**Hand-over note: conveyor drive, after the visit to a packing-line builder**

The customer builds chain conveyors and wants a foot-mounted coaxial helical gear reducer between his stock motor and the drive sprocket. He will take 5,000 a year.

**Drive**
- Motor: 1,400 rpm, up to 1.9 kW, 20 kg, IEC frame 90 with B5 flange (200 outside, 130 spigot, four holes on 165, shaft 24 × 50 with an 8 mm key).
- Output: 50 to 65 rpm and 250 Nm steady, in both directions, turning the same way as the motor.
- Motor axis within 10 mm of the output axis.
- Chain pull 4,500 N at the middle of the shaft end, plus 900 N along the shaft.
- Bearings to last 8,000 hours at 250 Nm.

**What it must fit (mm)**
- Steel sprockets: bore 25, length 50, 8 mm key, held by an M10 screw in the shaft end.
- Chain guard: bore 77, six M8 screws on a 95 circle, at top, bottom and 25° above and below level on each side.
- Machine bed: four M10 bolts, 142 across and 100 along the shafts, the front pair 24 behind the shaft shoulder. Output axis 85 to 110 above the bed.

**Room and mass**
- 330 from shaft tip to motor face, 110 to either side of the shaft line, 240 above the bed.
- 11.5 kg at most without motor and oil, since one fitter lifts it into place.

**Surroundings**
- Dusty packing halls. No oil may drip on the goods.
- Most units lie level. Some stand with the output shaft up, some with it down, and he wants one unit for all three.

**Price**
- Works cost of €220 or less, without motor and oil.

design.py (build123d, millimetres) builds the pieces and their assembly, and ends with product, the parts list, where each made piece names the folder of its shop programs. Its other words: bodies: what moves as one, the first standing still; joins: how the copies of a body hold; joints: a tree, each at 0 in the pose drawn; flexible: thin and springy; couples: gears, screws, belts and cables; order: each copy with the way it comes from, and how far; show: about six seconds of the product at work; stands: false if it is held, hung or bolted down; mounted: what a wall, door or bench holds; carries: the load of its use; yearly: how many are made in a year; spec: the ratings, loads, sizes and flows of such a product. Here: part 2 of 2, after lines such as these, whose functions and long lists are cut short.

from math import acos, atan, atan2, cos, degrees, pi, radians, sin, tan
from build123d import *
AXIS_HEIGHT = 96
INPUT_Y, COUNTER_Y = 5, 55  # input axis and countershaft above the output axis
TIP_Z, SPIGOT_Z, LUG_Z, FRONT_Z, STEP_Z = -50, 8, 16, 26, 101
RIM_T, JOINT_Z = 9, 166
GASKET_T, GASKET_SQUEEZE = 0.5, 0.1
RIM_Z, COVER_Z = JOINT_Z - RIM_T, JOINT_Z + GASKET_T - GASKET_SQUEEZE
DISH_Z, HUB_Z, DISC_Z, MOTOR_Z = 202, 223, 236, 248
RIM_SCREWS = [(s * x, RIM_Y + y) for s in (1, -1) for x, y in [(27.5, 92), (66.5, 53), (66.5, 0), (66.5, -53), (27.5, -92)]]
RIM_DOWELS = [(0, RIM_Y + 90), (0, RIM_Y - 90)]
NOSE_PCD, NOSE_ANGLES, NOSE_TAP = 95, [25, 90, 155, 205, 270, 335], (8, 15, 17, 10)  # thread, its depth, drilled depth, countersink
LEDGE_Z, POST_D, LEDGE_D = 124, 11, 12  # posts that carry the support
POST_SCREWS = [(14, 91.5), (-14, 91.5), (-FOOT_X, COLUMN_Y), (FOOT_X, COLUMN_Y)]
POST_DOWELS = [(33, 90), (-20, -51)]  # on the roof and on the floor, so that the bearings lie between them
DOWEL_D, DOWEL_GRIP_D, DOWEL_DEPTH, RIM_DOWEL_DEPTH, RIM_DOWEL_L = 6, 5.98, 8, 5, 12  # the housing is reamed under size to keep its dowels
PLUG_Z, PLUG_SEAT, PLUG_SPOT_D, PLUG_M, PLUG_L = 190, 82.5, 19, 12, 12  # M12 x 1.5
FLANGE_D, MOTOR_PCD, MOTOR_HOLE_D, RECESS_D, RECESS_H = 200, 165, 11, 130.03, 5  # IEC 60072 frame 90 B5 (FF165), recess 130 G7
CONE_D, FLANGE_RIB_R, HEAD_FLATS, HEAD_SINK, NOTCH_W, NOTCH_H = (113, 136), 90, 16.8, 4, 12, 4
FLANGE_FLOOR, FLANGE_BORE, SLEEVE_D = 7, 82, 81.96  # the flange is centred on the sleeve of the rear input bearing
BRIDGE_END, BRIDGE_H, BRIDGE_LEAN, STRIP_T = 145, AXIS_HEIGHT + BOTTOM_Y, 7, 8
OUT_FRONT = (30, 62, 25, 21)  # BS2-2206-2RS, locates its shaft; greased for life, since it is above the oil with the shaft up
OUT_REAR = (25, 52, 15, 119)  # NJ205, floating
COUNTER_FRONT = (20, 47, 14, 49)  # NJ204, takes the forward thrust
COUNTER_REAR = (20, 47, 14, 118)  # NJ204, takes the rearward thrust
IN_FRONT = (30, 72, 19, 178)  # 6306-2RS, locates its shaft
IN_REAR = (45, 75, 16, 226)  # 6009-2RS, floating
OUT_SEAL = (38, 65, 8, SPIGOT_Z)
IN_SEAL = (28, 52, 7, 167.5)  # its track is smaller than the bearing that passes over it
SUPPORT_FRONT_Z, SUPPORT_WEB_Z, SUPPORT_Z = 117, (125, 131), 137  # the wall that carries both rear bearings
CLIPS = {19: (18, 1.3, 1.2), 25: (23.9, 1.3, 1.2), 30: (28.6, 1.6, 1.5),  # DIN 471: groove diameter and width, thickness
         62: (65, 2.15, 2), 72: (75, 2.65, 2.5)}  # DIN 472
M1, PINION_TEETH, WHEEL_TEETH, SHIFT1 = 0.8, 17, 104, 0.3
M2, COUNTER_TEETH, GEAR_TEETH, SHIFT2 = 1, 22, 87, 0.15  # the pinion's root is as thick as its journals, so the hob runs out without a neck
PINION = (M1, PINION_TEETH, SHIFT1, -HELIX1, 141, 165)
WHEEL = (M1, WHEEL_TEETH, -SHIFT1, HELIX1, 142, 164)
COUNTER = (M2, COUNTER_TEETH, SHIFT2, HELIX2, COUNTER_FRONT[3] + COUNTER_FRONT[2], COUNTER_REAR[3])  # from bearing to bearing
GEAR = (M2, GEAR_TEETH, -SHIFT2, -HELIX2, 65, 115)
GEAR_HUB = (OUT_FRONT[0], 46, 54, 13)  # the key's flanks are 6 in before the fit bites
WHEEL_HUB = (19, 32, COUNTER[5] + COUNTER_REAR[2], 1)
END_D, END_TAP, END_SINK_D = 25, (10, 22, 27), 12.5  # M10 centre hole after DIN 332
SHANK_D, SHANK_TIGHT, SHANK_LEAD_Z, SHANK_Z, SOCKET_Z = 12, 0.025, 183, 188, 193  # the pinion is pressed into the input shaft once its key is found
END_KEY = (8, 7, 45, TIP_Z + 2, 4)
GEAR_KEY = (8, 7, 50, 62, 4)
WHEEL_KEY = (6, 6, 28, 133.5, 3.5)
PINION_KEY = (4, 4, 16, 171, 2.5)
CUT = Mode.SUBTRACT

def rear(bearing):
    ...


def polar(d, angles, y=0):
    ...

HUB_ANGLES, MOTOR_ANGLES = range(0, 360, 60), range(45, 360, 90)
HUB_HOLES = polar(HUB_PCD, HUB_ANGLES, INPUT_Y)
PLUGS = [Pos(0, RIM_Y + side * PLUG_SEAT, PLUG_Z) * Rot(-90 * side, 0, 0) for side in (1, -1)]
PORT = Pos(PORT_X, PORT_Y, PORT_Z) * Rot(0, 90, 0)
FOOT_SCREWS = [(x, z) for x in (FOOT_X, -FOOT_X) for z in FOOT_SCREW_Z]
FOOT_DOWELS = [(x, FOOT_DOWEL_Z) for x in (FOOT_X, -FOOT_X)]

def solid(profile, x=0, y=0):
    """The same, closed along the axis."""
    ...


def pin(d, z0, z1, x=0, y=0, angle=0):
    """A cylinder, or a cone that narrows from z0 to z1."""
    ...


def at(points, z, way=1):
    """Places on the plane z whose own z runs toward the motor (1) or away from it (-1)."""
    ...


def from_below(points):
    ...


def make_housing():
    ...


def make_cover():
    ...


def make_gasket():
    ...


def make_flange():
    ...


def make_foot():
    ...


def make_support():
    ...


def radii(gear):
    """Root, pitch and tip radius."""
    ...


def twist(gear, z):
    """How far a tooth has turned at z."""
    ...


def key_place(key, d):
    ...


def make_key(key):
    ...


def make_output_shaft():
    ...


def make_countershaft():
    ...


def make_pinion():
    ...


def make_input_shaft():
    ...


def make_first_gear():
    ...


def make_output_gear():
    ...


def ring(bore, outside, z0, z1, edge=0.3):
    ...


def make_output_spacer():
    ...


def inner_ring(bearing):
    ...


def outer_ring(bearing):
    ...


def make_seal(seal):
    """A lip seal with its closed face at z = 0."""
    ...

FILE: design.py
def make_circlip(d):
    seat, _, thickness = CLIPS[d]
    way = 1 if seat < d else -1
    band = way * (1.5 + d / 16)
    with BuildPart() as clip:
        with BuildSketch():
            Circle(max(seat / 2, seat / 2 + band))
            with Locations(polar(seat + band + way * 2, (80, 100))):
                Circle(abs(band) / 2 + 0.8)
                Circle(1, mode=CUT)
            Circle(min(seat / 2, seat / 2 + band) - (2 if way < 0 else 0), mode=CUT)
            if way < 0:
                with BuildSketch(mode=CUT):
                    Circle(seat / 2 + band)
                    with Locations(polar(seat + band + way * 2, (80, 100))):
                        Circle(abs(band) / 2 + 0.8, mode=CUT)
            Rectangle(1 if way > 0 else 2, d, align=(Align.CENTER, Align.MIN), mode=CUT)
        extrude(amount=thickness)
    return clip.part

def socketed(body, flats, depth):
    """The body with a hexagon socket in its top."""
    with BuildPart() as head:
        add(body)
        with BuildSketch(head.faces().sort_by(Axis.Z)[-1]):
            RegularPolygon(flats / 2, 6, major_radius=False)
        extrude(amount=-depth, mode=CUT)
    return head.part


def shank(m, length):
    return solid([(m - 1.2, -length), (m, 0.6 - length), (m, 0)])


def socket_screw(length):
    return socketed(shank(8, length) + solid([(13, 0), (13, 7.2), (11.4, 8)]), 6, 4.4)


def make_button_screw():
    """Its low head clears the first gear."""
    head = pin(10.5, 0, 3.3) & Pos(0, 0, -2) * Sphere(5.8)
    return socketed(shank(6, 25) + head, 4, 2.1)


def hexagon(flats, height):
    with BuildPart() as head:
        with BuildSketch():
            RegularPolygon(flats / 2, 6, major_radius=False)
        extrude(amount=height)
        add(solid([(flats, 0), (flats * 1.16, flats / 16), (flats * 1.16, height - flats / 16), (flats, height)]), mode=Mode.INTERSECT)
    return head.part


def make_lock_nut():
    return hexagon(13, 6.8) + solid([(12.2, 6.8), (12.2, 8.3), (10.4, 9.2)]) - pin(8, 0, 10)


def make_motor_nut():
    return hexagon(16, 8.4) - pin(10, 0, 9)


def make_motor_bolt():
    return hexagon(16, 6.4) + solid([(8.8, -30), (10, -29.4), (10, 0)])


def plug_body():
    return solid([(PLUG_M - 1.5, -PLUG_L), (PLUG_M, 0.75 - PLUG_L), (PLUG_M, 0), (17, 0), (17, 3)])


def make_drain_plug():
    """A spanner reaches it from the side; a key would not go in between the cover and the bed."""
    return plug_body() + Pos(0, 0, 3) * hexagon(13, 6)


def make_filler_plug():
    """It lets warm air out through a valve under its cap"""
    return plug_body() + Pos(0, 0, 3) * hexagon(13, 5) + solid([(8, 8), (8, 9), (12, 9), (12, 11), (10, 12)]) - pin(4, -PLUG_L, 6)


def make_port_plug():
    """It changes places with the filler plug for a shaft that points up"""
    return socketed(plug_body(), 6, 7)


def make_dowel(length):
    return solid([(DOWEL_D - 1.2, 0), (DOWEL_D, 0.6), (DOWEL_D, length - 0.6), (DOWEL_D - 1.2, length)])


def meshed(pinion, wheel, wheel_turn, toward):
    """The turn of a pinion that puts its teeth into the gaps of the wheel, which lies in the direction toward."""
    z = wheel[4]
    return (toward - twist(pinion, z) + ((toward + 180 - wheel_turn) * wheel[1] - 180) / pinion[1]) % 360


FRAME = Plane.YZ.location * Pos(0, AXIS_HEIGHT)
OUTPUT_TURN = 90
COUNTER_TURN = meshed(COUNTER, GEAR, OUTPUT_TURN, -90)
INPUT_TURN = meshed(PINION, WHEEL, COUNTER_TURN, 90)


def on(y=0, z=0, turn=0):
    return FRAME * Pos(0, y, z) * Rot(0, 0, turn)


if __name__ == "__main__":
    output, counter, drive = on(turn=OUTPUT_TURN), on(COUNTER_Y, turn=COUNTER_TURN), on(INPUT_Y, turn=INPUT_TURN)
    rim_screw, m8_screw, m6_screw = socket_screw(30), socket_screw(20), make_button_screw()
    m8_nut, m10_nut, motor_bolt, plug_ring = make_lock_nut(), make_motor_nut(), make_motor_bolt(), ring(PLUG_M + 0.2, 17, 0, 1.5, 0.1)
    dowel, rim_dowel, clip_30 = make_dowel(2 * DOWEL_DEPTH), make_dowel(RIM_DOWEL_L), make_circlip(30)
    assembly = Compound(children=[
        FRAME * make_housing(),  # Housing-1
        FRAME * make_cover(),  # Cover-1
        on(z=JOINT_Z - GASKET_SQUEEZE / 2) * make_gasket(),  # Gasket-1
        on(INPUT_Y) * make_flange(),  # Motor flange-1
        Location() * make_foot(),  # Foot-1
        FRAME * make_support(),  # Support-1
        output * make_output_shaft(),  # Output shaft-1
        output * make_output_gear(),  # Output gear-1
        on(z=rear(OUT_FRONT)) * make_output_spacer(),  # Output spacer-1
        counter * make_countershaft(),  # Countershaft-1
        counter * make_first_gear(),  # First gear-1
        drive * make_input_shaft(),  # Input shaft-1
        drive * make_pinion(),  # Input pinion-1
        output * key_place(END_KEY, END_D) * make_key(END_KEY),  # Output key-1
        output * key_place(GEAR_KEY, GEAR_HUB[0]) * make_key(GEAR_KEY),  # Output gear key-1
        counter * key_place(WHEEL_KEY, WHEEL_HUB[0]) * make_key(WHEEL_KEY),  # First gear key-1
        drive * key_place(PINION_KEY, SHANK_D) * make_key(PINION_KEY),  # Pinion key-1
        on(0, OUT_FRONT[3]) * inner_ring(OUT_FRONT),  # Front output bearing inner-1
        on(0, OUT_FRONT[3]) * outer_ring(OUT_FRONT),  # Front output bearing outer-1
        on(0, OUT_REAR[3]) * inner_ring(OUT_REAR),  # Rear output bearing inner-1
        on(0, OUT_REAR[3]) * outer_ring(OUT_REAR),  # Rear output bearing outer-1
        on(COUNTER_Y, COUNTER_FRONT[3]) * inner_ring(COUNTER_FRONT),  # Front counter bearing inner-1
        on(COUNTER_Y, COUNTER_FRONT[3]) * outer_ring(COUNTER_FRONT),  # Front counter bearing outer-1
        on(COUNTER_Y, COUNTER_REAR[3]) * inner_ring(COUNTER_REAR),  # Rear counter bearing inner-1
        on(COUNTER_Y, COUNTER_REAR[3]) * outer_ring(COUNTER_REAR),  # Rear counter bearing outer-1
        on(INPUT_Y, IN_FRONT[3]) * inner_ring(IN_FRONT),  # Front input bearing inner-1
        on(INPUT_Y, IN_FRONT[3]) * outer_ring(IN_FRONT),  # Front input bearing outer-1
        on(INPUT_Y, IN_REAR[3]) * inner_ring(IN_REAR),  # Rear input bearing inner-1
        on(INPUT_Y, IN_REAR[3]) * outer_ring(IN_REAR),  # Rear input bearing outer-1
        on(0, OUT_SEAL[3]) * make_seal(OUT_SEAL),  # Output seal-1
        on(INPUT_Y, rear(IN_SEAL)) * Rot(180, 0, 0) * make_seal(IN_SEAL),  # Input seal-1
        on(0, OUT_FRONT[3] - CLIPS[62][2]) * make_circlip(62),  # Bore circlip 62-1
        on(INPUT_Y, rear(IN_FRONT)) * make_circlip(72),  # Bore circlip 72-1
        on(0, GEAR[5]) * clip_30,  # Shaft circlip 30-1
        on(INPUT_Y, IN_FRONT[3] - CLIPS[30][2]) * clip_30,  # Shaft circlip 30-2
        on(0, rear(OUT_REAR)) * make_circlip(25),  # Shaft circlip 25-1
        on(COUNTER_Y, WHEEL[5]) * make_circlip(19),  # Shaft circlip 19-1
        *[FRAME * place * rim_screw for place in at(RIM_SCREWS, RIM_Z, -1)],  # Cover screw
        *[FRAME * place * Rot(0, 0, 90 * (abs(place.position.X) > 50)) * m8_nut for place in at(RIM_SCREWS, COVER_Z + RIM_T)],  # Cover nut
        *[FRAME * place * rim_dowel for place in at(RIM_DOWELS, JOINT_Z - RIM_DOWEL_DEPTH)],  # Cover dowel
        *[FRAME * place * m6_screw for place in at(POST_SCREWS, SUPPORT_Z)],  # Support screw
        *[FRAME * place * dowel for place in at(POST_DOWELS, LEDGE_Z - DOWEL_DEPTH)],  # Support dowel
        *[FRAME * place * m8_screw for place in at(HUB_HOLES, HUB_Z + FLANGE_FLOOR)],  # Flange screw
        *[FRAME * place * Pos(0, 0, -STRIP_T) * Rot(180, 0, 0) * m8_screw for place in from_below(FOOT_SCREWS)],  # Foot screw
        *[FRAME * place * Pos(0, 0, -DOWEL_DEPTH) * dowel for place in from_below(FOOT_DOWELS)],  # Foot dowel

        *[on(INPUT_Y, DISC_Z + HEAD_SINK, a) * Pos(MOTOR_PCD / 2, 0) * Rot(180, 0, 0) * motor_bolt for a in MOTOR_ANGLES],  # Motor bolt
        *[on(INPUT_Y, MOTOR_Z, a) * Pos(MOTOR_PCD / 2, 0) * m10_nut for a in MOTOR_ANGLES],  # Motor nut
        *[FRAME * place * plug_ring for place in [*PLUGS, PORT]],  # Plug washer
        FRAME * PLUGS[0] * Pos(0, 0, 1.5) * make_filler_plug(),  # Filler plug-1
        FRAME * PLUGS[1] * Pos(0, 0, 1.5) * make_drain_plug(),  # Drain plug-1
        FRAME * PORT * Pos(0, 0, 1.5) * make_port_plug(),  # Port plug-1
    ])


def copies(name, count):
    return [f"{name}-{n + 1}" for n in range(count)]


def bearing(name):
    return [f"{name} bearing inner-1", f"{name} bearing outer-1"]


def put(names, way, travel, **more):
    return {"put": [names] if isinstance(names, str) else names, "from": way, "travel": travel, **more}


def wound_in(names, gear, y, travel):
    """A helical gear turns as it slides into mesh."""
    return put(names, REAR, travel, lead=2 * pi * radii(gear)[1] / tan(radians(gear[3])), at=[0, 0, AXIS_HEIGHT + y])


def key_in(name, turn):
    return put(name, [0, cos(radians(turn)), sin(radians(turn))], 10)


FRONT, REAR, BELOW, ABOVE, FAR_SIDE = [-1, 0, 0], [1, 0, 0], [0, 0, -1], [0, 0, 1], [0, 1, 0]
PAINT, YELLOW_ZINC = "#8299b8 paint", "brass"  # yellow zinc plate on steel
A380, CASE_STEEL = "aluminium A380", "case-hardening steel 16MnCr5"
BEARINGS = {"Front output": ("sealed spherical roller bearing BS2-2206-2RS, 30 x 62 x 25", 340), "Rear output": ("cylindrical roller bearing NJ205, 25 x 52 x 15", 140),  # name, grams
            "Front counter": ("cylindrical roller bearing NJ204, 20 x 47 x 14", 110), "Rear counter": ("cylindrical roller bearing NJ204, 20 x 47 x 14", 110),
            "Front input": ("ball bearing 6306-2RS, 30 x 72 x 19", 350), "Rear input": ("ball bearing 6009-2RS, 45 x 75 x 16", 250)}
KEYS = {"Output key": END_KEY, "Output gear key": GEAR_KEY, "First gear key": WHEEL_KEY, "Pinion key": PINION_KEY}
RATIO = WHEEL_TEETH / PINION_TEETH * GEAR_TEETH / COUNTER_TEETH
TORQUE, RADIAL_LOAD, AXIAL_LOAD, INPUT_WATTS, INPUT_RPM = 300, 5550, 1110, 1900, 1400

product = {
    "name": "Coaxial helical gear reducer",
    "yearly": 5000,
    "pieces": {
        "Housing": {"folder": "housing", "material": A380, "finish": PAINT},
        "Cover": {"folder": "cover", "material": A380, "finish": PAINT},
        "Motor flange": {"folder": "flange", "material": A380, "finish": PAINT},
        "Foot": {"folder": "foot", "material": A380, "finish": PAINT},
        "Support": {"folder": "support", "material": A380, "finish": "aluminium"},
        "Gasket": {"folder": "gasket", "material": "rubber NBR", "finish": "dark grey rubber"},
        "Output shaft": {"folder": "output_shaft", "material": "alloy steel 42CrMo4", "finish": "polished steel"},  # from tempered bar, ground and oiled
        "Output gear": {"folder": "output_gear", "material": CASE_STEEL, "finish": "steel"},
        "Countershaft": {"folder": "countershaft", "material": CASE_STEEL, "finish": "steel"},
        "First gear": {"folder": "first_gear", "material": CASE_STEEL, "finish": "steel"},
        "Input pinion": {"folder": "pinion", "material": CASE_STEEL, "finish": "steel"},
        "Input shaft": {"folder": "input_shaft", "material": "steel C45", "finish": "steel"},
        "Output spacer": {"folder": "output_spacer", "material": "steel C45", "finish": "steel"},
        # Each bearing is one unit, drawn as two rings without rollers or cage; the inner flange of an NJ faces the gears
        **{f"{name} bearing {part}": {"bought": kind, "material": "bearing steel 100Cr6", "finish": "steel", "grams": grams * share}
           for name, (kind, grams) in BEARINGS.items() for part, share in [("inner", 0.3), ("outer", 0.7)]},
        **{name: {"bought": "parallel key DIN 6885 A {} x {} x {}".format(*key), "material": "steel C45", "finish": "steel"} for name, key in KEYS.items()},
        **{f"{'Bore' if CLIPS[d][0] > d else 'Shaft'} circlip {d}": {"bought": f"circlip DIN {472 if CLIPS[d][0] > d else 471} {d} x {CLIPS[d][2]}", "material": "spring steel",
                                                                   "finish": "blackened steel", "flexible": True} for d in CLIPS},
        # The seals have a steel case and a garter spring, and are sold 0.25 over their bores
        **{name: {"bought": "rotary shaft seal, form A, {} x {} x {} NBR".format(*seal), "material": "rubber NBR", "finish": "black rubber"}
           for name, seal in [("Output seal", OUT_SEAL), ("Input seal", IN_SEAL)]},
        "Cover screw": {"bought": "ISO4762 M8x30", "finish": YELLOW_ZINC},
        "Cover nut": {"bought": "ISO7040 M8", "finish": YELLOW_ZINC},
        # The three kinds of screw that run in aluminium carry a thread-locking patch
        "Support screw": {"bought": "ISO7380 M6x25"},
        "Flange screw": {"bought": "ISO4762 M8x20", "finish": YELLOW_ZINC},
        "Foot screw": {"bought": "ISO4762 M8x20", "finish": YELLOW_ZINC},
        "Motor bolt": {"bought": "ISO4017 M10x30", "finish": YELLOW_ZINC},
        "Motor nut": {"bought": "ISO4032 M10", "finish": YELLOW_ZINC},  # as shipped; they go behind the motor's flange with locking adhesive
        "Cover dowel": {"bought": "ISO2338 6x12"},
        "Support dowel": {"bought": "ISO2338 6x16"},
        "Foot dowel": {"bought": "ISO2338 6x16"},
        "Plug washer": {"bought": "sealing ring DIN 7603 A 12 x 17 x 1.5", "material": "aluminium 1050-H14", "finish": "aluminium"},
        **{name: {"bought": kind, "material": "mild steel S235", "finish": YELLOW_ZINC,
                  "threads": [{"male": True, "d": PLUG_M, "pitch": 1.5, "from": [0, 0, 0], "to": [0, 0, -PLUG_L]}]}
           for name, kind in [("Filler plug", "breather plug M12 x 1.5 with a 0.1 bar valve"), ("Drain plug", "screw plug DIN 910 M12 x 1.5"),
                              ("Port plug", "screw plug DIN 908 M12 x 1.5")]},
    },
    "bodies": {
        "case": ["Housing-1"],
        "input": ["Input shaft-1", "Input pinion-1", "Pinion key-1", "Front input bearing inner-1", "Rear input bearing inner-1", "Shaft circlip 30-2"],
        "counter": ["Countershaft-1", "First gear-1", "First gear key-1", "Front counter bearing inner-1", "Rear counter bearing inner-1", "Shaft circlip 19-1"],
        "output": ["Output shaft-1", "Output gear-1", "Output gear key-1", "Output key-1", "Output spacer-1", "Front output bearing inner-1", "Rear output bearing inner-1",
                   "Shaft circlip 30-1", "Shaft circlip 25-1"],
    },
    "joins": [
        # The outer rings are a push fit in their H7 bores.
        *[[f"{end} {name} bearing inner-1", seat, "press"] for end in ("Front", "Rear")
          for name, seat in [("output", "Output shaft-1"), ("counter", "Countershaft-1"), ("input", "Input shaft-1")]],
        ["Output gear-1", "Output shaft-1", "press"], ["First gear-1", "Countershaft-1", "press"], ["Input pinion-1", "Input shaft-1", "press"],
        ["Output key-1", "Output shaft-1", "press"],  # tight in a P9 keyseat, drawn at size
        ["Output seal-1", "Housing-1", "press"], ["Input seal-1", "Cover-1", "press"],
        *[[dowel, "Housing-1", "press"] for name in ("Cover", "Support", "Foot") for dowel in copies(f"{name} dowel", 2)],
        ["Bore circlip 62-1", "Housing-1", "snap"], ["Bore circlip 72-1", "Cover-1", "snap"],
        ["Shaft circlip 30-1", "Output shaft-1", "snap"], ["Shaft circlip 25-1", "Output shaft-1", "snap"],
        ["Shaft circlip 30-2", "Input shaft-1", "snap"], ["Shaft circlip 19-1", "Countershaft-1", "snap"],
    ],
    "joints": [{"name": name, "type": "hinge", "on": "case", "moves": name, "at": [z, 0, AXIS_HEIGHT + y], "axis": REAR}
               for name, y, z in [("input", INPUT_Y, rear(IN_FRONT)), ("counter", COUNTER_Y, COUNTER_REAR[3]), ("output", 0, rear(OUT_FRONT))]],
    "couples": [
        {"follows": "counter", "drive": "input", "ratio": -PINION_TEETH / WHEEL_TEETH, "between": ["First gear-1", "Input pinion-1"]},
        {"follows": "output", "drive": "counter", "ratio": -COUNTER_TEETH / GEAR_TEETH, "between": ["Output gear-1", "Countershaft-1"]},
    ],
    "order": [
        {"put": ["Housing-1"]},
        put(copies("Support dowel", 2) + copies("Cover dowel", 2), REAR, 60),
        {"group": "countershaft", "steps": [{"put": ["Countershaft-1"]}, put(bearing("Front counter"), FRONT, 20), put(bearing("Rear counter"), REAR, 60),  # each by its inner ring
                                            put("Output gear-1", BELOW, 30)]},  # into mesh between the two bearings
        put("@countershaft", REAR, 130),  # a sleeve of the press holds the gear until its shaft is through
        {"group": "output shaft", "steps": [{"put": ["Output shaft-1"]}, put(bearing("Front output"), REAR, 125), put("Output spacer-1", REAR, 110),
                                            key_in("Output gear key-1", OUTPUT_TURN)]},
        put("@output shaft", FRONT, 140),
        put("Bore circlip 62-1", FRONT, 80),
        put("Shaft circlip 30-1", REAR, 80),
        put(bearing("Rear output"), REAR, 60),  # warmed to 110 C, it drops onto its journal
        put("Shaft circlip 25-1", REAR, 40),
        key_in("First gear key-1", COUNTER_TURN),
        put("Support-1", REAR, 60),  # cold, over the outer rings and onto its dowels
        put(copies("Support screw", 4), REAR, 60),
        put("First gear-1", REAR, 40),  # warmed to 150 C and drawn home by a bolt in the end of the countershaft, so that no force reaches the bearings
        put("Shaft circlip 19-1", REAR, 20),
        put("Gasket-1", REAR, 20),
        {"group": "cover", "steps": [{"put": ["Cover-1"]}, put("Input seal-1", REAR, 90)]},
        put("@cover", REAR, 20),
        put(copies("Cover screw", 10), FRONT, 40),
        put(copies("Cover nut", 10), REAR, 30),
        {"group": "input shaft", "steps": [{"put": ["Input shaft-1"]}, put(bearing("Front input"), FRONT, 40), put("Shaft circlip 30-2", FRONT, 20),
                                           {"group": "pinion", "steps": [{"put": ["Input pinion-1"]}, key_in("Pinion key-1", INPUT_TURN)]}, put("@pinion", FRONT, 30)]},
        wound_in("@input shaft", PINION, INPUT_Y, 90),
        put("Bore circlip 72-1", REAR, 60),
        put(bearing("Rear input"), REAR, 50),  # warmed to 80 C, it slides onto its journal by hand
        put("Output seal-1", FRONT, 80),  # the room behind it is packed with grease for its lip, which is no piece
        {"group": "flange", "steps": [{"put": ["Motor flange-1"]}, put(copies("Motor bolt", 4), FRONT, 40), put(copies("Motor nut", 4), REAR, 30)]},
        put("@flange", REAR, 40),
        put(copies("Flange screw", 6), REAR, 40),
        put(copies("Foot dowel", 2), BELOW, 20),
        put("Foot-1", BELOW, 40),
        put(copies("Foot screw", 4), BELOW, 60),
        put("Plug washer-2", BELOW, 20), put("Drain plug-1", BELOW, 40),
        put("Plug washer-3", FAR_SIDE, 20), put("Port plug-1", FAR_SIDE, 40),
        put("Plug washer-1", ABOVE, 20), put("Filler plug-1", ABOVE, 40),  # after 0.8 l of ISO VG 320 oil (1.15 l for a shaft that points down, 1.42 l for one that points up), which is no piece
        key_in("Output key-1", OUTPUT_TURN),
    ],
    "show": [{"move": {"input": 360 * RATIO}, "seconds": 6, "steady": True}],
    "stands": False,
    "mounted": ["Foot-1"],
    "carries": [{"on": ["Output shaft-1"], "newtons": RADIAL_LOAD}],
    "spec": {
        "size": [320, 200, 215], "grams": 9200,  # over the ends of the motor bolts; 298 to the motor face
        "mates": [["Motor flange-1", f"PCD {MOTOR_PCD}"], ["Housing-1", f"PCD {NOSE_PCD}"], ["Output shaft-1", "M10"]],
        "work": [{"drive": "input", "by": "motor", "out": "output", "travel": 360 / RATIO, "newtons": TORQUE * 1000, "rated": INPUT_WATTS * 30000 / pi / INPUT_RPM}],
        "loads": [{"joint": "output", "newton_metres": TORQUE},
                  *[{"on": "Output shaft-1", "newtons": load, "way": way, "at": [TIP_Z / 2, 0, AXIS_HEIGHT]} for load, way in [(RADIAL_LOAD, BELOW), (AXIAL_LOAD, FRONT)]]],
    },
}
